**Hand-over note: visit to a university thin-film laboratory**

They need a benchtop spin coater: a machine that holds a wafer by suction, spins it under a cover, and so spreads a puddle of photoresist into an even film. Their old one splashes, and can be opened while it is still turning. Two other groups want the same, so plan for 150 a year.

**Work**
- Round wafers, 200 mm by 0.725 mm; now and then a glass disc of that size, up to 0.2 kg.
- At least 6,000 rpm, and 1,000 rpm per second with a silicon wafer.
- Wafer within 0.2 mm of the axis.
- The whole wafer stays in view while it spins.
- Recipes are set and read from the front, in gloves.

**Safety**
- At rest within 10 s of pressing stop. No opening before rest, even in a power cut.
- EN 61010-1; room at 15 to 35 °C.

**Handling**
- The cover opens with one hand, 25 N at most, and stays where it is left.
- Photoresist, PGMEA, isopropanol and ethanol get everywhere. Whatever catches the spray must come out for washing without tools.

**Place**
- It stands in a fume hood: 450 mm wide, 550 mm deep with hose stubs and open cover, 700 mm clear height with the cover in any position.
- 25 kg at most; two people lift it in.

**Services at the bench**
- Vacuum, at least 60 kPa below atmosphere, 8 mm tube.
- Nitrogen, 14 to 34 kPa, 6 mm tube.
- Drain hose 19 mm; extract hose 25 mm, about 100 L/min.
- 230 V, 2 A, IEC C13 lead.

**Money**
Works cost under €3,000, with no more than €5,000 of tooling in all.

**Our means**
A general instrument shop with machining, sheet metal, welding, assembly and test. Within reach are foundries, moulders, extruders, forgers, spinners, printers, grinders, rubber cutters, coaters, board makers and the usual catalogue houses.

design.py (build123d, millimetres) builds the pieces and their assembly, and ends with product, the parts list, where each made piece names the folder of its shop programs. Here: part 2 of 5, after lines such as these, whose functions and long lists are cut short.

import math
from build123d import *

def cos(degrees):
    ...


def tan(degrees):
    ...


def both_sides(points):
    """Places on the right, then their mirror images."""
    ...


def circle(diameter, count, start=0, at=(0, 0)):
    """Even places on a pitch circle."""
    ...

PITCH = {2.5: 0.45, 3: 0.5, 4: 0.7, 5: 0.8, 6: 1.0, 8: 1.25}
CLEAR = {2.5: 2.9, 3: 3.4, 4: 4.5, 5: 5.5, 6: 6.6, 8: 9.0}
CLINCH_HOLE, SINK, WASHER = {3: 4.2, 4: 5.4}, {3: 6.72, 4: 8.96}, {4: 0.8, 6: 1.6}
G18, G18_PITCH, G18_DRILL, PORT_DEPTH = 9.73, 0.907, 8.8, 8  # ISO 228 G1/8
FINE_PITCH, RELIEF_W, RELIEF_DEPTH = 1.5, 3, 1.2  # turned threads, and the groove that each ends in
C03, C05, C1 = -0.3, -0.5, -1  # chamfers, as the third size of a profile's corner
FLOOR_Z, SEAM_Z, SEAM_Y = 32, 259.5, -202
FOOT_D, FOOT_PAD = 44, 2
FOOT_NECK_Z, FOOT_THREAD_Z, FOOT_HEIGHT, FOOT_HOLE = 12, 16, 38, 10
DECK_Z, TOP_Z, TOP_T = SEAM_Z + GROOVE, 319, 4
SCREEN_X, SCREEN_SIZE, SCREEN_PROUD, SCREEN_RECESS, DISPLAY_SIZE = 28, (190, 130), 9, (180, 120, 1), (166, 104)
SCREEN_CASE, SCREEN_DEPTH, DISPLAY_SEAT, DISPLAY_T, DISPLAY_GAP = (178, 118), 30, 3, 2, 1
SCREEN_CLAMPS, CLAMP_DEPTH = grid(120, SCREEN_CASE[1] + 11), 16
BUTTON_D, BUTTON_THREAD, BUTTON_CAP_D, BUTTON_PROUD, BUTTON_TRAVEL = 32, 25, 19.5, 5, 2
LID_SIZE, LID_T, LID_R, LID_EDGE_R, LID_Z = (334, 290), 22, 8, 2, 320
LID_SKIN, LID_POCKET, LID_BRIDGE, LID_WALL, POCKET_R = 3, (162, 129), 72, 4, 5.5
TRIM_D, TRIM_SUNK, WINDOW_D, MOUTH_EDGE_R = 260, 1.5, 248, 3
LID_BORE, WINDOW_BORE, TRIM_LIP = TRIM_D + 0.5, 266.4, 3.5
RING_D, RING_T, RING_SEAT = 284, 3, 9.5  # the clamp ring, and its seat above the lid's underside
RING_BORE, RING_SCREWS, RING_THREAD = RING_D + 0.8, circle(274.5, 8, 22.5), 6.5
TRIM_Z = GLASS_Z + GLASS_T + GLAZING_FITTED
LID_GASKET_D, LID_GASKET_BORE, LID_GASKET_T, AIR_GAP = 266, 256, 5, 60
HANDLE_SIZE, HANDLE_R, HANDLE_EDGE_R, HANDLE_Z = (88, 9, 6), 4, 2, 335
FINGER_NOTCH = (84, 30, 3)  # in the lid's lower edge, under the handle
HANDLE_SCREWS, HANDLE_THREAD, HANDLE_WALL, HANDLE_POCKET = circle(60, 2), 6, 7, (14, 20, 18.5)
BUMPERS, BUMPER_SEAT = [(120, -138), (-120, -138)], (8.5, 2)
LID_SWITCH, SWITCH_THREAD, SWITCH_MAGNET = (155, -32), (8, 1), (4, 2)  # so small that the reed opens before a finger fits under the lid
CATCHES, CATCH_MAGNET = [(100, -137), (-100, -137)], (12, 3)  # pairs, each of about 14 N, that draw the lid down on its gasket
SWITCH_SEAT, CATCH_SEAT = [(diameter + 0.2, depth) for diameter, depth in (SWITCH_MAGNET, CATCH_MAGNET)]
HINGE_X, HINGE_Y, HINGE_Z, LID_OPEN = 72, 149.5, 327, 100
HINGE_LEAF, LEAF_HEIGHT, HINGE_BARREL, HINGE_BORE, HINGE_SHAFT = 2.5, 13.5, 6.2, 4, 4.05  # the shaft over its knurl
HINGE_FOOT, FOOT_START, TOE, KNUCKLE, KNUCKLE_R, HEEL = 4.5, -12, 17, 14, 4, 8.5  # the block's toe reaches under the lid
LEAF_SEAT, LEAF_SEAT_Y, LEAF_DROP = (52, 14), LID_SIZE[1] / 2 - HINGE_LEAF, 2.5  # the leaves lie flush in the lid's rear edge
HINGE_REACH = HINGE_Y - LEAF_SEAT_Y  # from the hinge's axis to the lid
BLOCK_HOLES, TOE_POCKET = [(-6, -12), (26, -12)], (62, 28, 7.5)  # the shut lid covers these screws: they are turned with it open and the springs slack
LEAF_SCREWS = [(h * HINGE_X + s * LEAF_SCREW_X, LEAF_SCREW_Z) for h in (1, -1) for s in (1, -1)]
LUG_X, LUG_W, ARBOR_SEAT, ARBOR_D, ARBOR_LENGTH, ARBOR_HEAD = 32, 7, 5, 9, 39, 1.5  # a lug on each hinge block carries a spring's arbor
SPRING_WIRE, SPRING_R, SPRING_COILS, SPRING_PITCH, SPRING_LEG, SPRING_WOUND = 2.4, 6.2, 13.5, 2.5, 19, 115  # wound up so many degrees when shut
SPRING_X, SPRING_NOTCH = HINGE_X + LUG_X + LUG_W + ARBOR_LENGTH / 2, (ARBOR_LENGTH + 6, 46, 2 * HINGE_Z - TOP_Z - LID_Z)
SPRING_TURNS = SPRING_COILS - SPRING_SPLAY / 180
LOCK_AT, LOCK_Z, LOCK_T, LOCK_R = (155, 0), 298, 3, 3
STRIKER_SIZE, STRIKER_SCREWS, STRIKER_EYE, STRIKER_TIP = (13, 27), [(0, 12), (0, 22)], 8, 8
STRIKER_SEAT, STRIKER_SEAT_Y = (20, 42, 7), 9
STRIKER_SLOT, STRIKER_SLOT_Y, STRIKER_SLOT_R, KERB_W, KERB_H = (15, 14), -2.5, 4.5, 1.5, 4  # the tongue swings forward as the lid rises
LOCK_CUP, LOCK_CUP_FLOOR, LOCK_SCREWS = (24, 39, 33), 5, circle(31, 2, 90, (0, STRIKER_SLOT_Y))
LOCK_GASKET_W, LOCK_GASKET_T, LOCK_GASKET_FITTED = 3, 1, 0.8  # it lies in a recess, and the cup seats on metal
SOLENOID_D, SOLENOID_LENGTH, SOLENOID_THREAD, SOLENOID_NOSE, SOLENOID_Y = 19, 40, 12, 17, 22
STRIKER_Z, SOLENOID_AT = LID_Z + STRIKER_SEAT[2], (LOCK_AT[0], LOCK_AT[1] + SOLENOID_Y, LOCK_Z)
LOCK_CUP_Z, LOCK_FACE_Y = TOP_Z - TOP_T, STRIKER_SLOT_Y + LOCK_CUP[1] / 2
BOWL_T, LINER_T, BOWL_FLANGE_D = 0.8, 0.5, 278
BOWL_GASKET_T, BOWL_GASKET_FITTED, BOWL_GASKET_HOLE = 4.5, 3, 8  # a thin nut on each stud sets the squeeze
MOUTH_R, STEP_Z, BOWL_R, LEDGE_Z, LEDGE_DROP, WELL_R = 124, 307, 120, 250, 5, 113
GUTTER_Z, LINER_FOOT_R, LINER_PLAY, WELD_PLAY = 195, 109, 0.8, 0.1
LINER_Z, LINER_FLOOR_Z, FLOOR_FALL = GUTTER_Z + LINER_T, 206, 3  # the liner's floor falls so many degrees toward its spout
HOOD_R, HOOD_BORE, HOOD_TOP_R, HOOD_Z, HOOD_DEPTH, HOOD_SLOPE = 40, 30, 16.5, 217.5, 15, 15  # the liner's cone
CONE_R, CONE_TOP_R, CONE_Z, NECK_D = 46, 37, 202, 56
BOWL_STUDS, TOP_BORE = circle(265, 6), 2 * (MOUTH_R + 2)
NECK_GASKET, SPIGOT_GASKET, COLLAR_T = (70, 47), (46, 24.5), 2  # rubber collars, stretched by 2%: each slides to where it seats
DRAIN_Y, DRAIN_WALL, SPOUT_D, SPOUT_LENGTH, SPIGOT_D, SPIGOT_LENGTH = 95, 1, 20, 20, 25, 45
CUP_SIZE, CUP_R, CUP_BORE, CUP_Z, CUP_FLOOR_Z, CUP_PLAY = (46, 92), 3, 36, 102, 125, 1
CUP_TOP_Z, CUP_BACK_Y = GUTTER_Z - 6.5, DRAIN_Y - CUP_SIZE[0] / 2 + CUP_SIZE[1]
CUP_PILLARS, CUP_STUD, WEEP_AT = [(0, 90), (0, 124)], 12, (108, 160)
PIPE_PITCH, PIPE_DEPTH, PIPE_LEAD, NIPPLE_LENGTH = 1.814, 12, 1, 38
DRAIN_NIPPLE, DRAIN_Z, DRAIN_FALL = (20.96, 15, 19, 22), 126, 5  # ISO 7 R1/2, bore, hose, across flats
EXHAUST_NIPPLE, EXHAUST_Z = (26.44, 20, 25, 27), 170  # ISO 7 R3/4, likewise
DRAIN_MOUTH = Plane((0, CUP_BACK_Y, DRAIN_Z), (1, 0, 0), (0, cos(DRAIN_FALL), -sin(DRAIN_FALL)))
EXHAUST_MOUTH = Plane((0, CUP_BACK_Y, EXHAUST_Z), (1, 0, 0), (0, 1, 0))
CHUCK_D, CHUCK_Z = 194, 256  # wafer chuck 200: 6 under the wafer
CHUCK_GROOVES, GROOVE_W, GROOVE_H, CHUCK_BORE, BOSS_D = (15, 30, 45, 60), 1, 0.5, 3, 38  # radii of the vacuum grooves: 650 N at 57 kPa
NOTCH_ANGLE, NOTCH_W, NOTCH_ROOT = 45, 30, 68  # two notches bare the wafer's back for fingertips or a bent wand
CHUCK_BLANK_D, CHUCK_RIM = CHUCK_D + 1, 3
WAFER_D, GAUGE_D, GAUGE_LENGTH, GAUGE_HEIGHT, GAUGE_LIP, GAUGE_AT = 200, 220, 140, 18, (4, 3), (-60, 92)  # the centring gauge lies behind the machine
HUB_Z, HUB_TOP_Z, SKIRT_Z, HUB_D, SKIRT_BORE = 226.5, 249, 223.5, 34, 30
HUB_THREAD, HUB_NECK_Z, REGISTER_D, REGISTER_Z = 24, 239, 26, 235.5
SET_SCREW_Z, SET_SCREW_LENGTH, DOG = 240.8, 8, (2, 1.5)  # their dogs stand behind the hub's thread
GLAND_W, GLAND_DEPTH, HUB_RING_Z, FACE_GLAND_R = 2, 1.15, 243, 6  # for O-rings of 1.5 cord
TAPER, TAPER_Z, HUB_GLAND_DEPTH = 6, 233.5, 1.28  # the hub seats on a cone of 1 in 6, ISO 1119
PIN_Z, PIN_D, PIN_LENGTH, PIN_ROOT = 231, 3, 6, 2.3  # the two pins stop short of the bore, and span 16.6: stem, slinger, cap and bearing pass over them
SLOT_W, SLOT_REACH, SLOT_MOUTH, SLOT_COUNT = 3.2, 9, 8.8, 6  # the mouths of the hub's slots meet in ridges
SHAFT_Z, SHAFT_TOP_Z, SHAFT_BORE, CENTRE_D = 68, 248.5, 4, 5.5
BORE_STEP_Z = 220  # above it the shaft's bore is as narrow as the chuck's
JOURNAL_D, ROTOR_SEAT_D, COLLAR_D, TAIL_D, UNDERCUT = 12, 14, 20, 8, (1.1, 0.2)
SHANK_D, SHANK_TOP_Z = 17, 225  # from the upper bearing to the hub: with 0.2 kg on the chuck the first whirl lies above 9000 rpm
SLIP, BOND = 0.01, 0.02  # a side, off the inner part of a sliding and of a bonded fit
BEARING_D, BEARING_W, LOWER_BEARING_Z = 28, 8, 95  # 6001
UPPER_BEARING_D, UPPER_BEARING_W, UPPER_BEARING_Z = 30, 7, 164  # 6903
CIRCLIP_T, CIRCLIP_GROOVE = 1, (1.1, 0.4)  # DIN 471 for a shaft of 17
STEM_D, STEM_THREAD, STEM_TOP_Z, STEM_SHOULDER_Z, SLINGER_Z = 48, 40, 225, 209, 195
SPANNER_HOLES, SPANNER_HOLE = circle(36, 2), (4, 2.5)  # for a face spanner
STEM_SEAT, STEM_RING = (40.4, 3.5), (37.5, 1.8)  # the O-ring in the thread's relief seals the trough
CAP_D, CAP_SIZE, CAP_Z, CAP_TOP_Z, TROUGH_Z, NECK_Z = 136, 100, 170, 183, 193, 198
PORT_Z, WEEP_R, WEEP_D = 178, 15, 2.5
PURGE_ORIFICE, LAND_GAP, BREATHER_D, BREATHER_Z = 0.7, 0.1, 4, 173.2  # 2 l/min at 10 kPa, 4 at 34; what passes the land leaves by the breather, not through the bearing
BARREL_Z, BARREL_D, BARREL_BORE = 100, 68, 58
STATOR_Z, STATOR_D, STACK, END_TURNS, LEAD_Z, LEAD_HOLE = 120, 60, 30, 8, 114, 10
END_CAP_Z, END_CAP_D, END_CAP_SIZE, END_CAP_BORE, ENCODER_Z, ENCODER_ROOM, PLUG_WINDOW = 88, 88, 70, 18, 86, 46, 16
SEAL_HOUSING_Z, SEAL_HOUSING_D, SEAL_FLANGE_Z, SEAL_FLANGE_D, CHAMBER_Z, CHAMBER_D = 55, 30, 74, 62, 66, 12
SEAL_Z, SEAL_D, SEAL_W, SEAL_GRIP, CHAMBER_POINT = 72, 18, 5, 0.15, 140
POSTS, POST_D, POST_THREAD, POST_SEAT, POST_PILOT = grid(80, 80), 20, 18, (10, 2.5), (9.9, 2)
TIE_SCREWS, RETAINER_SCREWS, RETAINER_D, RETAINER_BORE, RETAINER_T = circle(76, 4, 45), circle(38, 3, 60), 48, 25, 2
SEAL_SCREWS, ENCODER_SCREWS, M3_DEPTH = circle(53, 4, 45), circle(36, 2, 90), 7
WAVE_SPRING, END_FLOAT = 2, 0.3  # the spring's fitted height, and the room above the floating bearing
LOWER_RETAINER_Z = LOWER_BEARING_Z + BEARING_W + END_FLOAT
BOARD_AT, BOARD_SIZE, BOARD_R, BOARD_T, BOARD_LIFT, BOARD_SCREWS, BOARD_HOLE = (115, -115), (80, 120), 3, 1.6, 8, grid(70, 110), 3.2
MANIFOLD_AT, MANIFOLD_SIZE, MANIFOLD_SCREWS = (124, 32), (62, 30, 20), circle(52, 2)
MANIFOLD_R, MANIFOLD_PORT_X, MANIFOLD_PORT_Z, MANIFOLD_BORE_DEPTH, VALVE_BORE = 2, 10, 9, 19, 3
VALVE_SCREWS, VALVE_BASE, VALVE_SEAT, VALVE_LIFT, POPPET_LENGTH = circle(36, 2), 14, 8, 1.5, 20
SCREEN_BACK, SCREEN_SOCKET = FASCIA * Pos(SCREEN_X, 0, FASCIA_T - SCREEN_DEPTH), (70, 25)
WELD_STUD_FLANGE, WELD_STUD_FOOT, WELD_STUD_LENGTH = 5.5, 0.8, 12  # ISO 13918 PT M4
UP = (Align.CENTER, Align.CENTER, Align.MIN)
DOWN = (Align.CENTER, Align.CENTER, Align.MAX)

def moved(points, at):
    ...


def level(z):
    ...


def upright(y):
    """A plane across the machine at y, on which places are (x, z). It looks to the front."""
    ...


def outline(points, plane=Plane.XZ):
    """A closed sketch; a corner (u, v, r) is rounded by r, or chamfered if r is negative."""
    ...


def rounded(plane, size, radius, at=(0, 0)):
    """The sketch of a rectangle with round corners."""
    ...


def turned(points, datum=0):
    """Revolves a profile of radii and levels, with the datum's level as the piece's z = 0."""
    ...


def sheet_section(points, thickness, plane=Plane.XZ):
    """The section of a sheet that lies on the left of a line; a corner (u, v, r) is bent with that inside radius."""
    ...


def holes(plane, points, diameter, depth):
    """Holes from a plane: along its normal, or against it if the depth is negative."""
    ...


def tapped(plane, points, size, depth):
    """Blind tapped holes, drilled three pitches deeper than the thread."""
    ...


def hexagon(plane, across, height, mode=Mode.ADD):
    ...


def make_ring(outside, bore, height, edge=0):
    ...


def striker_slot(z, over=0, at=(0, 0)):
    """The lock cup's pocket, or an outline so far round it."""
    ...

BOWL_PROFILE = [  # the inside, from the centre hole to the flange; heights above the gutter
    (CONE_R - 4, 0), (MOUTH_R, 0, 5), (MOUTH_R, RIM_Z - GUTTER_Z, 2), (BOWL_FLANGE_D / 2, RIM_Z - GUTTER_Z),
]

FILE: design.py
def make_bowl():
    """Spun; it stays in the machine, and parts the wet side from the electrics also while the liner is out."""
    with BuildPart() as part:
        revolve(sheet_section(BOWL_PROFILE[::-1], BOWL_T), Axis.Z)
        holes(Plane.XY, [(0, DRAIN_Y)], SPIGOT_D, -BOWL_T)
    return part.part


CONE_PROFILE = [(NECK_D / 2, CONE_Z - GUTTER_Z - BOWL_T), (CONE_TOP_R, CONE_Z - GUTTER_Z - BOWL_T, 3), (CONE_R - 4, 0, 2), (CONE_R + 2, 0)]


def make_centre_cone():
    """The bowl's raised centre, TIG-welded all round on the gutter"""
    with BuildPart() as part:
        revolve(sheet_section(CONE_PROFILE, BOWL_T), Axis.Z)
    return part.part


def make_drain_spigot():
    """TIG-welded flush in the gutter; it dips into the drain cup, past the exhaust's bore"""
    return make_ring(SPIGOT_D, SPIGOT_D - 2 * DRAIN_WALL, SPIGOT_LENGTH)


LINER_PROFILE = [  # the inside, from the foot to the rim; heights above the foot
    (LINER_FOOT_R, 0),
    (WELL_R, 0, 2),
    (WELL_R, LEDGE_Z - LEDGE_DROP - LINER_Z, 3),
    (BOWL_R, LEDGE_Z - LINER_Z, 4),
    (BOWL_R, STEP_Z - LINER_Z - 2, 3),
    (MOUTH_R - LINER_PLAY, STEP_Z - LINER_Z + 0.5),
]


def make_liner():
    """Catches the spray. It stands loose in the bowl, centred by its rim, and lifts out for washing once the chuck is off."""
    with BuildPart() as part:
        revolve(sheet_section(LINER_PROFILE[::-1], LINER_T), Axis.Z)
    return part.part


def make_liner_floor():
    """Welded aslant in the liner; z = 0 is its wet face"""
    with BuildPart() as part:
        Cylinder(WELL_R - WELD_PLAY / 2, LINER_T, align=DOWN)
        holes(Plane.XY, [(0, 0)], 2 * (HOOD_R + LINER_T + WELD_PLAY), -LINER_T)
        holes(Plane.XY, [(0, DRAIN_Y / cos(FLOOR_FALL))], SPOUT_D + WELD_PLAY, -LINER_T)
    return part.part


HOOD_PROFILE = [(HOOD_BORE / 2, 0), (HOOD_TOP_R, 0, 3), (HOOD_R, (HOOD_TOP_R - HOOD_R) * tan(HOOD_SLOPE), 3), (HOOD_R, -HOOD_DEPTH)]


def make_liner_cone():
    """Reaches in under the hub's skirt and sheds its drips, clear of the neck gasket; the liner is lifted by it"""
    with BuildPart() as part:
        revolve(sheet_section(HOOD_PROFILE, LINER_T), Axis.Z)
    return part.part


def make_liner_spout():
    """Welded flush in the floor's lowest place; it hangs in the bowl's spigot"""
    with BuildPart() as part:
        Cylinder(SPOUT_D / 2, 2 * SPOUT_LENGTH)
        Hole(SPOUT_D / 2 - DRAIN_WALL)
        split(bisect_by=Plane.XY.rotated((-FLOOR_FALL, 0, 0)), keep=Keep.BOTTOM)
    return part.part


CUP_PORTS, CUP_PORT_DEPTH = [(DRAIN_MOUTH, DRAIN_NIPPLE), (EXHAUST_MOUTH, EXHAUST_NIPPLE)], CUP_BACK_Y - DRAIN_Y
WEEP_MOUTH = Plane((-CUP_SIZE[0] / 2, *WEEP_AT), (0, 1, 0), (-1, 0, 0))


def cup_plan(z):
    return rounded(level(z), CUP_SIZE, CUP_R, (0, CUP_BACK_Y - CUP_SIZE[1] / 2))


def pipe_core(size):
    """The stock drill for a pipe thread."""
    return round(2 * (size - PIPE_PITCH)) / 2


def make_drain_cup():
    """Parts liquid from vapour: the one falls to the drain, the other turns up to the exhaust. Both joints lie outside the cabinet"""
    with BuildPart() as part:
        extrude(cup_plan(CUP_Z), CUP_TOP_Z - CUP_Z)
        holes(level(CUP_TOP_Z), [(0, DRAIN_Y)], CUP_BORE, CUP_FLOOR_Z - CUP_TOP_Z)
        for mouth, (size, bore, _, _) in CUP_PORTS:
            holes(mouth, [(0, 0)], bore, -CUP_PORT_DEPTH)
            holes(mouth, [(0, 0)], pipe_core(size), -PIPE_DEPTH - 5 * PIPE_PITCH)
            holes(mouth, [(0, 0)], size, -PIPE_DEPTH - 2 * PIPE_PITCH)
            holes(mouth.offset(PIPE_LEAD), [(0, 0)], pipe_core(size) + 2, -2 * PIPE_LEAD)
        holes(WEEP_MOUTH, [(0, 0)], 6, -PORT_DEPTH)
        holes(WEEP_MOUTH, [(0, 0)], 6 - PITCH[6], -CUP_SIZE[0] / 2)
        tapped(level(CUP_Z), CUP_PILLARS, 6, CUP_STUD + 2)
    return part.part


def make_bowl_gasket():
    """Keeps what is spilt on the top plate from running down beside the bowl"""
    with BuildPart() as part:
        add(make_ring(BOWL_FLANGE_D, TOP_BORE, BOWL_GASKET_T))
        holes(Plane.XY, BOWL_STUDS, BOWL_GASKET_HOLE, BOWL_GASKET_T)
    return part.part


def make_neck_gasket():
    """Pushed down the guard stem once the bowl is in, and stuck on the cone where it lands: it keeps vapour out of the cabinet"""
    return make_ring(*NECK_GASKET, COLLAR_T)


def make_spigot_gasket():
    """Grips the drain spigot; as the bowl goes in, the drain cup pushes it up to its place"""
    return make_ring(*SPIGOT_GASKET, COLLAR_T)


# ---------------------------------------------------------------- lid
def lid_pocket():
    """One of the four corner pockets that lighten the lid"""
    with BuildSketch() as sketch:
        with Locations(LID_POCKET):
            Rectangle(LID_POCKET[0], LID_POCKET[1] - LID_BRIDGE / 2, align=Align.MAX)
        Circle(RING_D / 2 + LID_WALL, mode=Mode.SUBTRACT)
        fillet(sketch.vertices(), POCKET_R)
    return sketch.sketch


def handle_pockets():
    """Room for the heads of the handle's screws"""
    return [rounded(Plane.XY, HANDLE_POCKET, POCKET_R, at) for at in moved(HANDLE_SCREWS, (0, HANDLE_WALL + (HANDLE_POCKET[1] - LID_SIZE[1]) / 2))]


LID_FRONT, LID_BACK = upright(-LID_SIZE[1] / 2), upright(LID_SIZE[1] / 2)
HANDLE_HOLES, LEAF_HOLES, LEAF_THREAD = moved(HANDLE_SCREWS, (0, HANDLE_Z - LID_Z)), moved(LEAF_SCREWS, (0, -LID_Z)), 9


def leaf_seats():
    return [rounded(LID_BACK, LEAF_SEAT, 3, at) for at in circle(2 * HINGE_X, 2, at=(0, HINGE_Z - LEAF_DROP + LEAF_HEIGHT / 2 - LID_Z))]


def finger_notch():
    return rounded(Plane.XY, FINGER_NOTCH, POCKET_R, (0, -LID_SIZE[1] / 2))


def striker_seat():
    return rounded(Plane.XY, STRIKER_SEAT, LOCK_R, (LOCK_AT[0], LOCK_AT[1] + STRIKER_SEAT_Y))


def spring_notches():
    """Room for the springs in the lid's rear edge; their upper legs bear on its roof"""
    return [rounded(Plane.XY, SPRING_NOTCH, POCKET_R, at) for at in both_sides([(SPRING_X, LID_SIZE[1] / 2)])]


def toe_pockets():
    """Room for the toes of the hinge blocks and their screws"""
    return [rounded(Plane.XY, TOE_POCKET, POCKET_R, at) for at in both_sides([(HINGE_X + FOOT_START - 2 + TOE_POCKET[0] / 2, LID_SIZE[1] / 2)])]


def make_lid():
    with BuildPart() as part:
        extrude(rounded(Plane.XY, LID_SIZE, LID_R), LID_T)
        fillet(part.edges().group_by(Axis.Z)[-1], LID_EDGE_R)
        holes(Plane.XY, [(0, 0)], LID_BORE, LID_T)
        fillet(part.faces().sort_by(Axis.Z)[-1].inner_wires().edges(), MOUTH_EDGE_R)
        holes(Plane.XY, [(0, 0)], WINDOW_BORE, LID_T - TRIM_LIP)
        holes(Plane.XY, [(0, 0)], RING_BORE, RING_SEAT)
        with BuildSketch():
            add(lid_pocket())
            mirror(about=Plane.YZ)
            mirror(about=Plane.XZ)
        extrude(amount=LID_T - LID_SKIN, mode=Mode.SUBTRACT)
        for pocket in handle_pockets():
            extrude(pocket, HANDLE_POCKET[2], mode=Mode.SUBTRACT)
        for notch in spring_notches():
            extrude(notch, SPRING_NOTCH[2], mode=Mode.SUBTRACT)
        for pocket in toe_pockets():
            extrude(pocket, TOE_POCKET[2], mode=Mode.SUBTRACT)
        holes(LID_FRONT, HANDLE_HOLES, CLEAR[3], -HANDLE_WALL - 1)
        tapped(level(RING_SEAT), RING_SCREWS, 3, RING_THREAD)
        for seat in leaf_seats():
            extrude(seat, HINGE_LEAF, mode=Mode.SUBTRACT)
        tapped(upright(LEAF_SEAT_Y), LEAF_HOLES, 4, LEAF_THREAD)
        holes(Plane.XY, BUMPERS, *BUMPER_SEAT)
        holes(Plane.XY, CATCHES, *CATCH_SEAT)
        holes(Plane.XY, [LID_SWITCH], *SWITCH_SEAT)
        extrude(finger_notch(), FINGER_NOTCH[2], mode=Mode.SUBTRACT)
        extrude(striker_seat(), STRIKER_SEAT[2], mode=Mode.SUBTRACT)
        tapped(level(STRIKER_SEAT[2]), moved(STRIKER_SCREWS, LOCK_AT), 3, M3_DEPTH)
    return part.part


def handle_plan(z):
    length, depth, _ = HANDLE_SIZE
    return outline([(-length / 2, 0), (-length / 2, -depth, HANDLE_R), (length / 2, -depth, HANDLE_R), (length / 2, 0)], level(z))


def make_handle():
    with BuildPart() as part:
        extrude(handle_plan(0), HANDLE_SIZE[2] / 2, both=True)
        fillet(part.edges().filter_by(Plane.XY).filter_by(lambda e: e.center().Y < -1), HANDLE_EDGE_R)
        tapped(Plane.XZ, HANDLE_SCREWS, 3, HANDLE_THREAD)
    return part.part


HEEL_FACE, BLOCK_Z = HINGE_REACH - HINGE_LEAF, TOP_Z - HINGE_Z
BLOCK_PLAN = [(FOOT_START, -TOE, KNUCKLE_R), (LUG_X + LUG_W, -TOE, KNUCKLE_R), (LUG_X + LUG_W, HEEL), (FOOT_START, HEEL)]


def make_right_hinge_block():
    """Its knuckle takes the torque hinge's knurled shaft, its lug the spring's arbor; their slanted heels stop the open lid. The origin lies on the axis"""
    knuckle = [(-KNUCKLE_R, BLOCK_Z), (HEEL, BLOCK_Z), (HEEL, KNUCKLE_R), (-KNUCKLE_R, KNUCKLE_R, KNUCKLE_R)]
    with BuildPart() as part:
        extrude(outline(BLOCK_PLAN, level(BLOCK_Z)), HINGE_FOOT)
        for start, width, bore in ((-KNUCKLE / 2, KNUCKLE, HINGE_BORE), (LUG_X, LUG_W, ARBOR_SEAT)):
            extrude(outline(knuckle, Plane.YZ.offset(start)), width)
            holes(Plane.YZ.offset(start), [(0, 0)], bore, width)
        split(bisect_by=Plane.XY.rotated((90 - LID_OPEN, 0, 0)).offset(HEEL_FACE), keep=Keep.BOTTOM)
        holes(level(BLOCK_Z), BLOCK_HOLES, CLEAR[4], HINGE_FOOT)
    return part.part


def make_left_hinge_block():
    with BuildPart() as part:
        mirror(make_right_hinge_block(), Plane.YZ)
    return part.part


ARBOR_PROFILE = [
    (0, -LUG_W), (ARBOR_SEAT / 2 + 0.015, -LUG_W, C03), (ARBOR_SEAT / 2 + 0.015, 0), (ARBOR_D / 2, 0, C03), (ARBOR_D / 2, ARBOR_LENGTH),
    (ARBOR_D / 2 + 1, ARBOR_LENGTH), (ARBOR_D / 2 + 1, ARBOR_LENGTH + ARBOR_HEAD, C03), (0, ARBOR_LENGTH + ARBOR_HEAD),
]


def make_spring_arbor():
    """Pressed in the hinge block's lug, 0.03 tight; its head keeps the spring on"""
    with BuildPart() as part:
        turned(ARBOR_PROFILE)
    return part.part


def make_lid_spring():
    """A torsion spring about z, as it sits under the shut lid; closing winds it tighter"""
    with BuildPart() as part:
        with Locations((0, 0, -SPRING_WIRE / 2)):
            add(make_ring(2 * SPRING_R + SPRING_WIRE, 2 * SPRING_R - SPRING_WIRE, SPRING_TURNS * SPRING_PITCH + SPRING_WIRE))
        for angle, z, way in ((0, 0, 90), (360 * SPRING_TURNS, SPRING_TURNS * SPRING_PITCH, -90)):
            with Locations(Rot(0, 0, angle) * Pos(SPRING_R, 0, z) * Rot(way, 0, 0)):
                Cylinder(SPRING_WIRE / 2 - 0.01, SPRING_LEG, align=UP)
    return part.part


TRIM_T, TRIM_COLLAR, TRIM_STEP = LID_Z + LID_T - TRIM_SUNK - TRIM_Z, LID_Z + LID_T - TRIM_LIP - TRIM_Z, 2
TRIM_PROFILE = [
    (WINDOW_D / 2, 0, C03), (WINDOW_BORE / 2 - 0.2, 0, C03), (WINDOW_BORE / 2 - 0.2, TRIM_COLLAR, C03), (TRIM_D / 2, TRIM_COLLAR), (TRIM_D / 2, TRIM_T, C03),
    (TRIM_D / 2 - 3, TRIM_T, C1), (TRIM_D / 2 - 3, TRIM_STEP), (WINDOW_D / 2, TRIM_STEP, C05),
]


def make_trim_ring():
    """The bright rim of the window, stepped down to the glass; the lid's lip holds its collar."""
    with BuildPart() as part:
        turned(TRIM_PROFILE)
    return part.part


def make_clamp_ring():
    with BuildPart() as part:
        add(make_ring(RING_D, WINDOW_D, RING_T))
        with Locations(*RING_SCREWS), Locations(Rot(180, 0, 0)):
            CounterSinkHole(CLEAR[3] / 2, SINK[3] / 2, counter_sink_angle=90)
    return part.part


def make_lid_gasket():
    """The catches press it on the bowl's flange. Through its gap at the back the exhaust draws air down past the wafer, and no pressure can build up"""
    with BuildPart() as part:
        add(make_ring(LID_GASKET_D, LID_GASKET_BORE, LID_GASKET_T))
        Box(AIR_GAP, LID_GASKET_D, LID_GASKET_T, align=(Align.CENTER, Align.MIN, Align.MIN), mode=Mode.SUBTRACT)
    return part.part


def make_striker():
    """Hangs from the lid into the lock cup; the bolt stands in its eye until the chuck is at rest"""
    (width, foot), eye = STRIKER_SIZE, LOCK_Z - STRIKER_Z
    with BuildPart() as part:
        extrude(sheet_section([(foot, 0), (-LOCK_T / 2, 0, LOCK_T), (-LOCK_T / 2, eye - STRIKER_TIP)], LOCK_T, Plane.YZ), width / 2, both=True)
        fillet(part.edges().filter_by(Axis.Y).group_by(Axis.Z)[0], LOCK_R)
        fillet(part.edges().filter_by(Axis.Z).group_by(Axis.Y)[-1], LOCK_R)
        holes(upright(LOCK_T / 2), [(0, eye)], STRIKER_EYE, LOCK_T)
        holes(Plane.XY, STRIKER_SCREWS, CLEAR[3], -LOCK_T)
    return part.part


KERB_TOP, LOCK_MOUTH = TOP_Z + KERB_H - LOCK_CUP_Z, (0, LOCK_Z - LOCK_CUP_Z)


def lock_cup_plan(z):
    return rounded(level(z), LOCK_CUP, LOCK_R, (0, STRIKER_SLOT_Y))


def lock_recess():
    return striker_slot(0, KERB_W + LOCK_GASKET_W + 1)


def make_lock_cup():
    """A blind pocket for the striker, sealed under the top plate; its kerb stands above the plate and keeps spills out. The solenoid screws into its back, the striker's sensor into its floor"""
    with BuildPart() as part:
        extrude(lock_cup_plan(0), -LOCK_CUP[2])
        extrude(lock_recess(), -LOCK_GASKET_FITTED, mode=Mode.SUBTRACT)
        extrude(striker_slot(-LOCK_GASKET_FITTED, KERB_W), KERB_TOP + LOCK_GASKET_FITTED)
        extrude(striker_slot(KERB_TOP), LOCK_CUP_FLOOR - LOCK_CUP[2] - KERB_TOP, mode=Mode.SUBTRACT)
        holes(upright(LOCK_FACE_Y), [LOCK_MOUTH], SOLENOID_THREAD, LOCK_CUP[1] / 2)
        holes(level(-LOCK_CUP[2]), [(0, 0)], SWITCH_THREAD[0], LOCK_CUP_FLOOR)
        tapped(Plane.XY, LOCK_SCREWS, 3, -M3_DEPTH)
    return part.part


def make_lock_gasket():
    with BuildPart() as part:
        extrude(striker_slot(0, KERB_W + LOCK_GASKET_W), LOCK_GASKET_T)
        extrude(striker_slot(0, KERB_W), LOCK_GASKET_T, mode=Mode.SUBTRACT)
    return part.part


# ---------------------------------------------------------------- spindle
def relief(radius, shoulder, way=1, size=(RELIEF_W, RELIEF_DEPTH)):
    """The groove that a thread or a ground seat ends in, from its shoulder onward."""
    width, depth = size
    return [(radius - depth, shoulder), (radius - depth, shoulder + way * width), (radius, shoulder + way * width)]


def gland(radius, z):
    """The groove of an O-ring on the shaft, in a bore of that radius, from the top down."""
    floor = SHANK_D / 2 + GLAND_DEPTH
    return [(radius, z + GLAND_W / 2), (floor, z + GLAND_W / 2), (floor, z - GLAND_W / 2), (radius, z - GLAND_W / 2)]


def taper(z):
    """The radius of the shaft's cone, and of the hub's, at a level."""
    return JOURNAL_D / 2 - SLIP - (z - TAPER_Z) / TAPER / 2


POST_ENDS = FLOOR_Z - POST_PILOT[1], CAP_Z + POST_PILOT[1]
POST_PROFILE = [
    (0, POST_ENDS[0]), (POST_PILOT[0] / 2, POST_ENDS[0], C05), (POST_PILOT[0] / 2, FLOOR_Z), (POST_D / 2, FLOOR_Z, C05),
    (POST_D / 2, CAP_Z, C05), (POST_PILOT[0] / 2, CAP_Z), (POST_PILOT[0] / 2, POST_ENDS[1], C05), (0, POST_ENDS[1]),
]


def make_post():
    """Its pilots locate the spindle on the base"""
    with BuildPart() as part:
        turned(POST_PROFILE, FLOOR_Z)
        for z, way in zip(POST_ENDS, (1, -1)):
            tapped(level(z - FLOOR_Z), [(0, 0)], 6, way * POST_THREAD)
    return part.part


TAIL_TOP_Z, LOWER_SHOULDER_Z, UPPER_SEAT_Z = LOWER_BEARING_Z - 1, LOWER_BEARING_Z + BEARING_W, UPPER_BEARING_Z + UPPER_BEARING_W
CENTRE_DEPTH = (CENTRE_D - SHAFT_BORE) / 2 / tan(30)
SHAFT_PROFILE = [  # journals k5, ground between the centres in both ends; the seal runs on the ground tail
    (SHAFT_BORE / 2, SHAFT_Z + CENTRE_DEPTH), (CENTRE_D / 2, SHAFT_Z),
    (TAIL_D / 2 - 0.5, SHAFT_Z), (TAIL_D / 2, SHAFT_Z + 1.5), *relief(TAIL_D / 2, TAIL_TOP_Z, -1, UNDERCUT)[::-1],
    (JOURNAL_D / 2 - 0.5, TAIL_TOP_Z), (JOURNAL_D / 2, LOWER_BEARING_Z), *relief(JOURNAL_D / 2, LOWER_SHOULDER_Z, -1, UNDERCUT)[::-1],
    (ROTOR_SEAT_D / 2 - BOND, LOWER_SHOULDER_Z), (ROTOR_SEAT_D / 2 - BOND, STATOR_Z + STACK), (COLLAR_D / 2, STATOR_Z + STACK, C03), (COLLAR_D / 2, UPPER_BEARING_Z, C03),
    *relief(SHANK_D / 2, UPPER_BEARING_Z, 1, UNDERCUT), (SHANK_D / 2, UPPER_SEAT_Z), *relief(SHANK_D / 2 - SLIP, UPPER_SEAT_Z, 1, CIRCLIP_GROOVE), (SHANK_D / 2 - SLIP, SHANK_TOP_Z, C1),
    *relief(JOURNAL_D / 2 - SLIP, SHANK_TOP_Z, 1, UNDERCUT), (taper(TAPER_Z), TAPER_Z), (taper(SHAFT_TOP_Z), SHAFT_TOP_Z, C05),
    (CENTRE_D / 2, SHAFT_TOP_Z), (CHUCK_BORE / 2, SHAFT_TOP_Z - (CENTRE_D - CHUCK_BORE) / 2 / tan(30)), (CHUCK_BORE / 2, BORE_STEP_Z), (SHAFT_BORE / 2, BORE_STEP_Z),
]


def make_shaft():
    """Hollow: vacuum reaches the chuck through it"""
    with BuildPart() as part:
        turned(SHAFT_PROFILE, SHAFT_Z)
        for side in (1, -1):
            holes(Plane.YZ.offset(side * PIN_ROOT), [(0, PIN_Z - SHAFT_Z)], PIN_D, side * JOURNAL_D)
    return part.part


CAP_BORE, CAP_NECK_R, LAND_R, LAND_TOP_Z = SHANK_D + 1, 11, SHANK_D / 2 + LAND_GAP, PORT_Z - 2.6
TOP_CAP_PROFILE = [
    (UPPER_BEARING_D / 2, UPPER_BEARING_Z, C05), (STATOR_D / 2 - SLIP, UPPER_BEARING_Z, C05), (STATOR_D / 2 - SLIP, CAP_Z), (CAP_D / 2, CAP_Z, C03), (CAP_D / 2, CAP_TOP_Z, C03),
    *relief(STEM_THREAD / 2, CAP_TOP_Z), (STEM_THREAD / 2, TROUGH_Z, C1), (CAP_NECK_R, TROUGH_Z, 0.5), (CAP_NECK_R, NECK_Z, C03), (CAP_BORE / 2, NECK_Z, C03),
    (CAP_BORE / 2, LAND_TOP_Z), (LAND_R, LAND_TOP_Z), (LAND_R, UPPER_SEAT_Z + 1.5, C03), (RETAINER_BORE / 2, UPPER_SEAT_Z + 1.5), (RETAINER_BORE / 2, UPPER_SEAT_Z), (UPPER_BEARING_D / 2, UPPER_SEAT_Z),
]
CAP_PORTS = [(Plane.YZ.offset(CAP_SIZE / 2), CAP_SIZE / 2 - 7), (Plane.YZ.rotated((0, 0, 180)).offset(CAP_SIZE / 2), CAP_SIZE / 2 - WEEP_R + 2)]  # purge and weep: face and depth
BREATHER_DEPTH = (CAP_SIZE - RETAINER_BORE) / 2 + 2

def make_top_cap():
    """The spindle's flange: seat of the locating bearing, floor of the slinger's trough, purge and weep ports. A close land under the purge's inlet sends the gas upward"""
    with BuildPart() as part:
        turned(TOP_CAP_PROFILE, CAP_Z)
        Box(CAP_SIZE, CAP_SIZE, CAP_SIZE, mode=Mode.INTERSECT)
        holes(Plane.XY, POSTS, CLEAR[6], CAP_TOP_Z - CAP_Z)
        holes(Plane.XY, POSTS, *POST_SEAT)
        holes(Plane.XY, TIE_SCREWS, 4, CAP_TOP_Z - CAP_Z)
        tapped(level(UPPER_BEARING_Z - CAP_Z), RETAINER_SCREWS, 3, M3_DEPTH)
        for face, depth in CAP_PORTS:
            holes(face, [(0, PORT_Z - CAP_Z)], 6, -PORT_DEPTH)
            holes(face, [(0, PORT_Z - CAP_Z)], 6 - PITCH[6], -depth)
        holes(level(TROUGH_Z - CAP_Z), [(-WEEP_R, 0)], WEEP_D, PORT_Z - TROUGH_Z)
        holes(upright(-CAP_SIZE / 2), [(0, BREATHER_Z - CAP_Z)], BREATHER_D, -BREATHER_DEPTH)
    return part.part


BARREL_PROFILE = [
    (BARREL_BORE / 2, BARREL_Z, C05), (BARREL_D / 2, BARREL_Z, C03), (BARREL_D / 2, CAP_Z, C03), (STATOR_D / 2 + 0.5, CAP_Z), (STATOR_D / 2, CAP_Z - 1),
    (STATOR_D / 2, STATOR_Z), (BARREL_BORE / 2, STATOR_Z),
]


def make_motor_barrel():
    """The stator is bonded in it, down to a shoulder"""
    with BuildPart() as part:
        turned(BARREL_PROFILE, BARREL_Z)
        holes(Plane.YZ, [(0, LEAD_Z - BARREL_Z)], LEAD_HOLE, -BARREL_D)
    return part.part


BOTTOM_CAP_PROFILE = [
    (END_CAP_BORE / 2, ENCODER_Z), (ENCODER_ROOM / 2 - SLIP, ENCODER_Z, C03), (ENCODER_ROOM / 2 - SLIP, END_CAP_Z), (END_CAP_D / 2, END_CAP_Z, C03), (END_CAP_D / 2, BARREL_Z, C03),
    (BARREL_BORE / 2 - SLIP, BARREL_Z), (BARREL_BORE / 2 - SLIP, LOWER_RETAINER_Z, C05), (BEARING_D / 2, LOWER_RETAINER_Z, C05),
    (BEARING_D / 2, LOWER_BEARING_Z - WAVE_SPRING), (END_CAP_BORE / 2, LOWER_BEARING_Z - WAVE_SPRING, C03),
]


def make_bottom_cap():
    """The lower bearing floats in it on a wave spring"""
    with BuildPart() as part:
        turned(BOTTOM_CAP_PROFILE, END_CAP_Z)
        Box(END_CAP_SIZE, END_CAP_SIZE, END_CAP_SIZE, mode=Mode.INTERSECT)
        holes(Plane.XY, TIE_SCREWS, CLEAR[4], BARREL_Z - END_CAP_Z)
        tapped(Plane.XY, SEAL_SCREWS, 3, M3_DEPTH)
        tapped(level(LOWER_RETAINER_Z - END_CAP_Z), RETAINER_SCREWS, 3, -M3_DEPTH)
        tapped(level(ENCODER_Z - END_CAP_Z), ENCODER_SCREWS, 3, M3_DEPTH)
    return part.part


SEAL_TOP_Z = SEAL_Z + SEAL_W
SEAL_HOUSING_PROFILE = [
    (0, SEAL_HOUSING_Z), (SEAL_HOUSING_D / 2, SEAL_HOUSING_Z, C1), (SEAL_HOUSING_D / 2, SEAL_FLANGE_Z), (SEAL_FLANGE_D / 2, SEAL_FLANGE_Z, C05), (SEAL_FLANGE_D / 2, END_CAP_Z, C03),
    (ENCODER_ROOM / 2, END_CAP_Z, C03), (ENCODER_ROOM / 2, SEAL_TOP_Z), (SEAL_D / 2 + 0.3, SEAL_TOP_Z), (SEAL_D / 2, SEAL_TOP_Z - 0.8),
    (SEAL_D / 2, SEAL_Z), (CHAMBER_D / 2, SEAL_Z), (CHAMBER_D / 2, CHAMBER_Z), (0, CHAMBER_Z - CHAMBER_D / 2 / tan(CHAMBER_POINT / 2)),
]


def make_seal_housing():
    """Covers the encoder, and holds the lip seal over the vacuum chamber at the shaft's end; the outlet in its coned floor leaves no sump"""
    with BuildPart() as part:
        turned(SEAL_HOUSING_PROFILE, END_CAP_Z)
        with Locations((-ENCODER_ROOM / 2, 0, 0)):  # the way out for the encoder's plug
            Box(20, PLUG_WINDOW, END_CAP_Z - SEAL_TOP_Z, align=DOWN, mode=Mode.SUBTRACT)
        holes(level(SEAL_HOUSING_Z - END_CAP_Z), [(0, 0)], G18, PORT_DEPTH)
        holes(level(SEAL_HOUSING_Z - END_CAP_Z), [(0, 0)], G18_DRILL, CHAMBER_Z - SEAL_HOUSING_Z)
        holes(Plane.XY, SEAL_SCREWS, CLEAR[3], SEAL_FLANGE_Z - END_CAP_Z)
    return part.part


def make_bearing_retainer():
    with BuildPart() as part:
        add(make_ring(RETAINER_D, RETAINER_BORE, RETAINER_T))
        holes(Plane.XY, RETAINER_SCREWS, CLEAR[3], RETAINER_T)
    return part.part


SLINGER_D, SLINGER_T, SLINGER_RIM, SLINGER_RING, SLINGER_BORE = 34, 9, 4, 6.5, SHANK_D - 0.1
SLINGER_PROFILE = [
    (SLINGER_BORE / 2, SLINGER_RIM, C03), (CAP_NECK_R + 1.5, SLINGER_RIM), (CAP_NECK_R + 1.5, 0, C03), (SLINGER_D / 2, 0), (SLINGER_D / 2, SLINGER_RIM),
    (11.5, SLINGER_T), (SLINGER_BORE / 2, SLINGER_T), *gland(SLINGER_BORE / 2, SLINGER_RING),
]


def make_slinger():
    """Throws what creeps down the shaft into the trough; 0.08 tight, with an O-ring that still grips when the acetal has crept"""
    with BuildPart() as part:
        turned(SLINGER_PROFILE)
    return part.part


STEM_BORE, STEM_ROOF_Z, STEM_THREAD_Z = CAP_BORE, STEM_SHOULDER_Z - 4, TROUGH_Z + 3
STEM_PROFILE = [
    (STEM_THREAD / 2, CAP_TOP_Z + STEM_SEAT[1]), (STEM_SEAT[0] / 2, CAP_TOP_Z + RELIEF_W), (STEM_SEAT[0] / 2, CAP_TOP_Z, C05),
    (STEM_D / 2, CAP_TOP_Z, C03), (STEM_D / 2, STEM_SHOULDER_Z, C1), (11, STEM_SHOULDER_Z, 1), (11, STEM_TOP_Z, C05), (STEM_BORE / 2, STEM_TOP_Z),
    (STEM_BORE / 2, STEM_ROOF_Z), ((STEM_THREAD - FINE_PITCH) / 2, STEM_ROOF_Z), ((STEM_THREAD - FINE_PITCH) / 2, STEM_THREAD_Z), (STEM_THREAD / 2, STEM_THREAD_Z),
]


def make_guard_stem():
    """Screwed on the top cap; it reaches up into the hub's skirt, and comes out through the bowl when the trough is cleaned"""
    diameter, depth = SPANNER_HOLE
    with BuildPart() as part:
        turned(STEM_PROFILE, CAP_TOP_Z)
        holes(level(STEM_SHOULDER_Z - CAP_TOP_Z), SPANNER_HOLES, diameter, -depth)
    return part.part


HUB_GLAND, HUB_GLAND_R = (HUB_RING_Z + GLAND_W / 2, HUB_RING_Z - GLAND_W / 2), taper(HUB_RING_Z) + HUB_GLAND_DEPTH
HUB_PROFILE = [
    (SKIRT_BORE / 2, SKIRT_Z, C05), (HUB_D / 2, SKIRT_Z, C03), (HUB_D / 2, REGISTER_Z, C05), (REGISTER_D / 2 - SLIP, REGISTER_Z), (REGISTER_D / 2 - SLIP, HUB_NECK_Z, C03),
    *relief(HUB_THREAD / 2, HUB_NECK_Z), (HUB_THREAD / 2, HUB_TOP_Z, C1), (taper(HUB_TOP_Z), HUB_TOP_Z), (taper(HUB_Z), HUB_Z), (SKIRT_BORE / 2, HUB_Z),
]
SLOT_DEPTH = PIN_Z - HUB_Z + 2


def pin_slot(width=SLOT_W):
    """Two opposite slots, across the bore."""
    with BuildSketch() as sketch:
        SlotCenterToCenter(2 * SLOT_REACH, width)
    return sketch.sketch


def make_chuck_hub():
    """Seats without play on the shaft's cone. The pins find a pair of its slots at any angle, before the O-ring grips; the chuck screws on it, centred by the register"""
    with BuildPart() as slot:
        extrude(pin_slot(), SLOT_DEPTH)
        extrude(pin_slot(SLOT_MOUTH), (SLOT_MOUTH - SLOT_W) / 2, taper=45)
    with BuildPart() as part:
        turned(HUB_PROFILE, HUB_Z)
        with BuildSketch(level(HUB_TOP_Z - HUB_Z)):  # vacuum draws the O-ring against the inner wall
            Circle(FACE_GLAND_R + GLAND_W)
            Circle(FACE_GLAND_R, mode=Mode.SUBTRACT)
        extrude(amount=-GLAND_DEPTH, mode=Mode.SUBTRACT)
        holes(level(HUB_GLAND[1] - HUB_Z), [(0, 0)], 2 * HUB_GLAND_R, GLAND_W)
        with PolarLocations(0, SLOT_COUNT // 2):
            add(slot.part, mode=Mode.SUBTRACT)
    return part.part


BOSS_Z, CHUCK_RIM_Z = REGISTER_Z + 0.5, CHUCK_Z - CHUCK_RIM
CHUCK_PROFILE = [
    (CHUCK_BORE / 2, CHUCK_Z), (CHUCK_BORE / 2, HUB_TOP_Z), *relief(HUB_THREAD / 2, HUB_TOP_Z, -1, (RELIEF_W, -0.25)), (HUB_THREAD / 2, HUB_NECK_Z + 0.5, C03),
    (REGISTER_D / 2, HUB_NECK_Z + 0.5), (REGISTER_D / 2, BOSS_Z, C03), (BOSS_D / 2, BOSS_Z, C05), (BOSS_D / 2, CHUCK_Z - 7, 2),
    (CHUCK_D / 2, CHUCK_RIM_Z), (CHUCK_BLANK_D / 2, CHUCK_RIM_Z), (CHUCK_BLANK_D / 2, CHUCK_Z),
]


def chuck_plan():
    """The disc with its two notches: the wafer overhangs it all round, and nothing stands in the spray."""
    with BuildSketch() as sketch:
        Circle(CHUCK_D / 2)
        with PolarLocations(CHUCK_D / 2, 2, NOTCH_ANGLE):
            SlotOverall(CHUCK_D - 2 * NOTCH_ROOT, NOTCH_W, mode=Mode.SUBTRACT)
        for at in circle(CHUCK_D, 2, NOTCH_ANGLE):
            fillet(sketch.vertices().sort_by_distance((*at, 0))[:2], CHUCK_RIM)
    return sketch.sketch


def make_chuck():
    """Ring grooves, joined by a straight one, spread the vacuum under the wafer; two opposed set screws keep braking from unscrewing it"""
    with BuildPart() as part:
        turned(CHUCK_PROFILE, CHUCK_Z)
        extrude(chuck_plan(), BOSS_D, both=True, mode=Mode.INTERSECT)
        holes(Plane.YZ.offset(-BOSS_D / 2), [(0, SET_SCREW_Z - CHUCK_Z)], 3, BOSS_D)
        with BuildSketch():
            for radius in reversed(CHUCK_GROOVES):
                Circle(radius + GROOVE_W / 2)
                Circle(radius - GROOVE_W / 2, mode=Mode.SUBTRACT)
            Rectangle(2 * CHUCK_GROOVES[-1], GROOVE_W, rotation=NOTCH_ANGLE)
        extrude(amount=-GROOVE_H, mode=Mode.SUBTRACT)
    return part.part


GAUGE_STEPS = [(WAFER_D, GAUGE_LIP[1] + CHUCK_RIM - 0.5), (CHUCK_D, GAUGE_LIP[1])]  # the diameter of each arc, and the level of its foot


def gauge_plan(z):
    with BuildSketch(level(z)) as sketch:
        Circle(GAUGE_D / 2)
        Circle(CHUCK_D / 2 - GAUGE_LIP[0], mode=Mode.SUBTRACT)
        Rectangle(GAUGE_LENGTH, GAUGE_D, align=(Align.CENTER, Align.MIN), mode=Mode.INTERSECT)
        fillet(sketch.vertices(), 2)
    return sketch.sketch


def make_centring_gauge():
    """Held against the chuck's rim with its lip under it; a wafer slid against its upper arc lies within 0.15 of the axis. It is taken out before the run"""
    with BuildPart() as part:
        extrude(gauge_plan(0), GAUGE_HEIGHT)
        for diameter, z in GAUGE_STEPS:
            holes(level(z), [(0, 0)], diameter, GAUGE_HEIGHT)
    return part.part


# ---------------------------------------------------------------- vacuum and control
MANIFOLD_PORTS, VALVE_PORTS = circle(2 * MANIFOLD_PORT_X, 2, 180, (0, MANIFOLD_PORT_Z)), circle(2 * MANIFOLD_PORT_X, 2)


def make_manifold():
    """One bore leads from the trap to the valve, the other from the valve to the pump"""
    _, depth, height = MANIFOLD_SIZE
    with BuildPart() as part:
        extrude(rounded(Plane.XY, MANIFOLD_SIZE, MANIFOLD_R), height)
        holes(upright(depth / 2), MANIFOLD_PORTS, G18_DRILL, MANIFOLD_BORE_DEPTH)
        holes(upright(depth / 2), MANIFOLD_PORTS, G18, PORT_DEPTH)
        holes(level(height), VALVE_PORTS, VALVE_BORE, MANIFOLD_PORT_Z - height)
        tapped(level(height), VALVE_SCREWS, 3, -M3_DEPTH)
        holes(Plane.XY, MANIFOLD_SCREWS, CLEAR[4], height)
    return part.part


def make_controller_board():
    with BuildPart() as part:
        with BuildSketch():
            RectangleRounded(*BOARD_SIZE, BOARD_R)
        extrude(amount=BOARD_T)
        holes(Plane.XY, BOARD_SCREWS, BOARD_HOLE, BOARD_T)
    return part.part


# ---------------------------------------------------------------- standard parts
def shank(size, length):
    return [(0, -length), (0.38 * size, -length), (size / 2, 0.12 * size - length)]


def make_cap_screw(size, length):
    """ISO 4762"""
    head, key = {3: (5.5, 2.5), 4: (7, 3), 6: (10, 5)}[size]
    with BuildPart() as part:
        revolve(outline([*shank(size, length), (size / 2, 0), (head / 2, 0), (head / 2, 0.9 * size), (0.45 * head, size), (0, size)]), Axis.Z)
        hexagon(level(size), key, -0.55 * size, Mode.SUBTRACT)
    return part.part


def make_button_screw(size, length):
    """ISO 7380"""
    head, height, key = 1.9 * size, 0.55 * size, {3: 2, 4: 2.5}[size]
    with BuildPart() as part:
        revolve(outline([*shank(size, length), (size / 2, 0), (head / 2, 0), (head / 2, 0.3 * height, 0.2 * size), (0.2 * head, height), (0, height)]), Axis.Z)
        hexagon(level(height), key, -0.6 * height, Mode.SUBTRACT)
    return part.part


def make_countersunk_screw(size, length, head=None):
    """ISO 10642, or with a smaller head"""
    head, key = head or 2.24 * size, {3: 2, 4: 2.5}[size]
    with BuildPart() as part:
        revolve(outline([*shank(size, length), (size / 2, (size - head) / 2), (head / 2, 0), (0, 0)]), Axis.Z)
        hexagon(Plane.XY, key, -0.44 * size, Mode.SUBTRACT)
    return part.part


def make_set_screw():
    """ISO 4028 M3, standing on its dog point"""
    r, dog = DOG[0] / 2, DOG[1]
    with BuildPart() as part:
        turned([(0, 0), (r, 0), (r, dog), (1.5, dog, C03), (1.5, SET_SCREW_LENGTH, C03), (0, SET_SCREW_LENGTH)])
        hexagon(level(SET_SCREW_LENGTH), 1.5, -2, Mode.SUBTRACT)
    return part.part


def make_circlip():
    """DIN 471"""
    r = SHANK_D / 2 - SLIP - CIRCLIP_GROOVE[1]
    with BuildPart() as part:
        with BuildSketch():
            with Locations((-0.4, 0)):
                Circle(r + 1.9)
            with Locations((r + 1.6, 0)), GridLocations(0, 4.4, 1, 2):
                Circle(1.7)
                Circle(0.85, mode=Mode.SUBTRACT)
            Circle(r, mode=Mode.SUBTRACT)
            Rectangle(SHANK_D, 1.4, align=(Align.MIN, Align.CENTER), mode=Mode.SUBTRACT)
        extrude(amount=CIRCLIP_T)
    return part.part


def make_nut(size, across, height):
    with BuildPart() as part:
        hexagon(Plane.XY, across, height)
        r, bevel = across / 2, min(0.06 * across, height / 4)
        revolve(outline([(size / 2, 0), (r - 0.1, 0), (1.16 * r, bevel), (1.16 * r, height - bevel), (r - 0.1, height), (size / 2, height)]), Axis.Z, mode=Mode.INTERSECT)
    return part.part


def make_lock_nut():
    """ISO 10511 M4"""
    with BuildPart() as part:
        add(make_nut(4, 7, 3.2))
        turned([(2, 3.2), (3.3, 3.2), (3.3, 5, C05), (2, 5)])
    return part.part


def make_clinch_nut(size):
    body, height = {3: (6.3, 1.5), 4: (7.9, 2)}[size]
    with BuildPart() as part:
        turned([(size / 2, -0.9), (CLINCH_HOLE[size] / 2, -0.9), (CLINCH_HOLE[size] / 2, 0), (body / 2, 0), (body / 2, height), (size / 2, height)])
    return part.part


def make_pin(diameter, length, bevel=0.3):
    with BuildPart() as part:
        Cylinder(diameter / 2, length, align=UP)
        chamfer(part.edges().sort_by(Axis.Z)[-1], bevel)
    return part.part


def make_drive_pin():
    """Solid pin ISO 8745: its grooved half is squeezed nearly to the size of its hole, and its plain half drives."""
    r, grooved = PIN_D / 2, PIN_D / 2 + 0.03
    with BuildPart() as part:
        turned([(0, 0), (grooved, 0, -0.15), (grooved, PIN_LENGTH / 2), (r, PIN_LENGTH / 2), (r, PIN_LENGTH, 0.5), (0, PIN_LENGTH)])
    return part.part


def make_weld_stud():
    with BuildPart() as part:
        Cylinder(WELD_STUD_FLANGE / 2, WELD_STUD_FOOT, align=UP)
        add(make_pin(4, WELD_STUD_LENGTH))
    return part.part


def make_o_ring(bore, cord):
    with BuildPart() as part:
        Torus((bore + cord) / 2, cord / 2)
    return part.part


def make_bumper():
    with BuildPart() as part:
        Cylinder(4, 3, align=DOWN)
    return part.part


def make_grommet(wall, bore):
    """For a hole of 10."""
    with BuildPart() as part:
        turned([(bore / 2, -1.5), (6.5, -1.5), (6.5, 0), (5, 0), (5, wall), (6.5, wall), (6.5, wall + 1.5), (bore / 2, wall + 1.5)])
    return part.part


def make_tie_mount():
    with BuildPart() as part:
        Box(19, 19, 1.5, align=UP)
        Box(10, 5, 4.5, align=UP)
        with Locations((0, 0, 1.5)):
            Box(5, 5, 1.8, align=UP, mode=Mode.SUBTRACT)
    return part.part


# ---------------------------------------------------------------- bought units
def make_foot():
    r = FOOT_D / 2
    with BuildPart() as part:
        turned([(0, FOOT_PAD), (r, FOOT_PAD), (r, 9, 1), (r - 3, 9.5), (r - 4, FOOT_NECK_Z, 1), (4, FOOT_NECK_Z), (4, FOOT_HEIGHT, C05), (0, FOOT_HEIGHT)])
        hexagon(level(FOOT_NECK_Z), 12, FOOT_THREAD_Z - FOOT_NECK_Z)
    return part.part


def make_foot_pad():
    with BuildPart() as part:
        Cylinder(FOOT_D / 2 - 0.5, FOOT_PAD, align=UP)
    return part.part


def make_screen():
    """z = 0 is the fascia's face."""
    with BuildPart() as part:
        with BuildSketch():
            RectangleRounded(*SCREEN_SIZE, 6)
        extrude(amount=SCREEN_PROUD)
        fillet(part.edges().group_by(Axis.Z)[-1], 2.5)
        extrude(rounded(level(SCREEN_PROUD), SCREEN_RECESS, 1.5), -SCREEN_RECESS[2], mode=Mode.SUBTRACT)
        with Locations((0, 0, SCREEN_PROUD)):
            Box(*[size + 2 * DISPLAY_GAP for size in DISPLAY_SIZE], DISPLAY_SEAT, align=DOWN, mode=Mode.SUBTRACT)
        with BuildSketch():
            RectangleRounded(*SCREEN_CASE, 2)
        extrude(amount=-SCREEN_DEPTH)
        with Locations(*[(x, math.copysign(SCREEN_CASE[1] / 2, y), -CLAMP_DEPTH) for x, y in SCREEN_CLAMPS]):
            Box(10, 8, 6, align=DOWN, mode=Mode.SUBTRACT)
        with Locations((*SCREEN_SOCKET, -SCREEN_DEPTH)):  # socket for supply and RS-232
            Box(24, 10, 3, align=DOWN)
    return part.part


def make_touch_glass():
    with BuildPart() as part:
        Box(*DISPLAY_SIZE, DISPLAY_T, align=UP)
    return part.part


def make_screen_clamp():
    """Its tongue hooks in the screen's case; its screw bears on the fascia's back."""
    with BuildPart() as part:
        Box(14, 11, 6, align=DOWN)
        with Locations((0, -7.5)):
            Box(10, 4, 6, align=DOWN)
        holes(Plane.XY, [(0, 0)], 4, -6)
    return part.part


def make_button_body():
    cap, thread, floor = BUTTON_CAP_D / 2 + 0.15, BUTTON_THREAD / 2, -4 - BUTTON_TRAVEL
    with BuildPart() as part:
        turned([(0, -32), (10, -32), (10, -16), (thread, -16), (thread, 0), (BUTTON_D / 2, 0), (BUTTON_D / 2, 2.2, 2), (thread, 2.2),
                (thread, 3.4, 1), (cap, 3.4), (cap, -2), (cap + 1, -2), (cap + 1, floor), (0, floor)])
        with Locations((0, 0, -32)), GridLocations(4.5, 0, 4, 1):
            Box(0.5, 2.8, 6, align=DOWN)
    return part.part


def make_button_cap():
    r = BUTTON_CAP_D / 2
    with BuildPart() as part:
        turned([(0, -4), (r + 1, -4), (r + 1, -2), (r, -2), (r, BUTTON_PROUD, 0.8), (0, BUTTON_PROUD)])
    return part.part
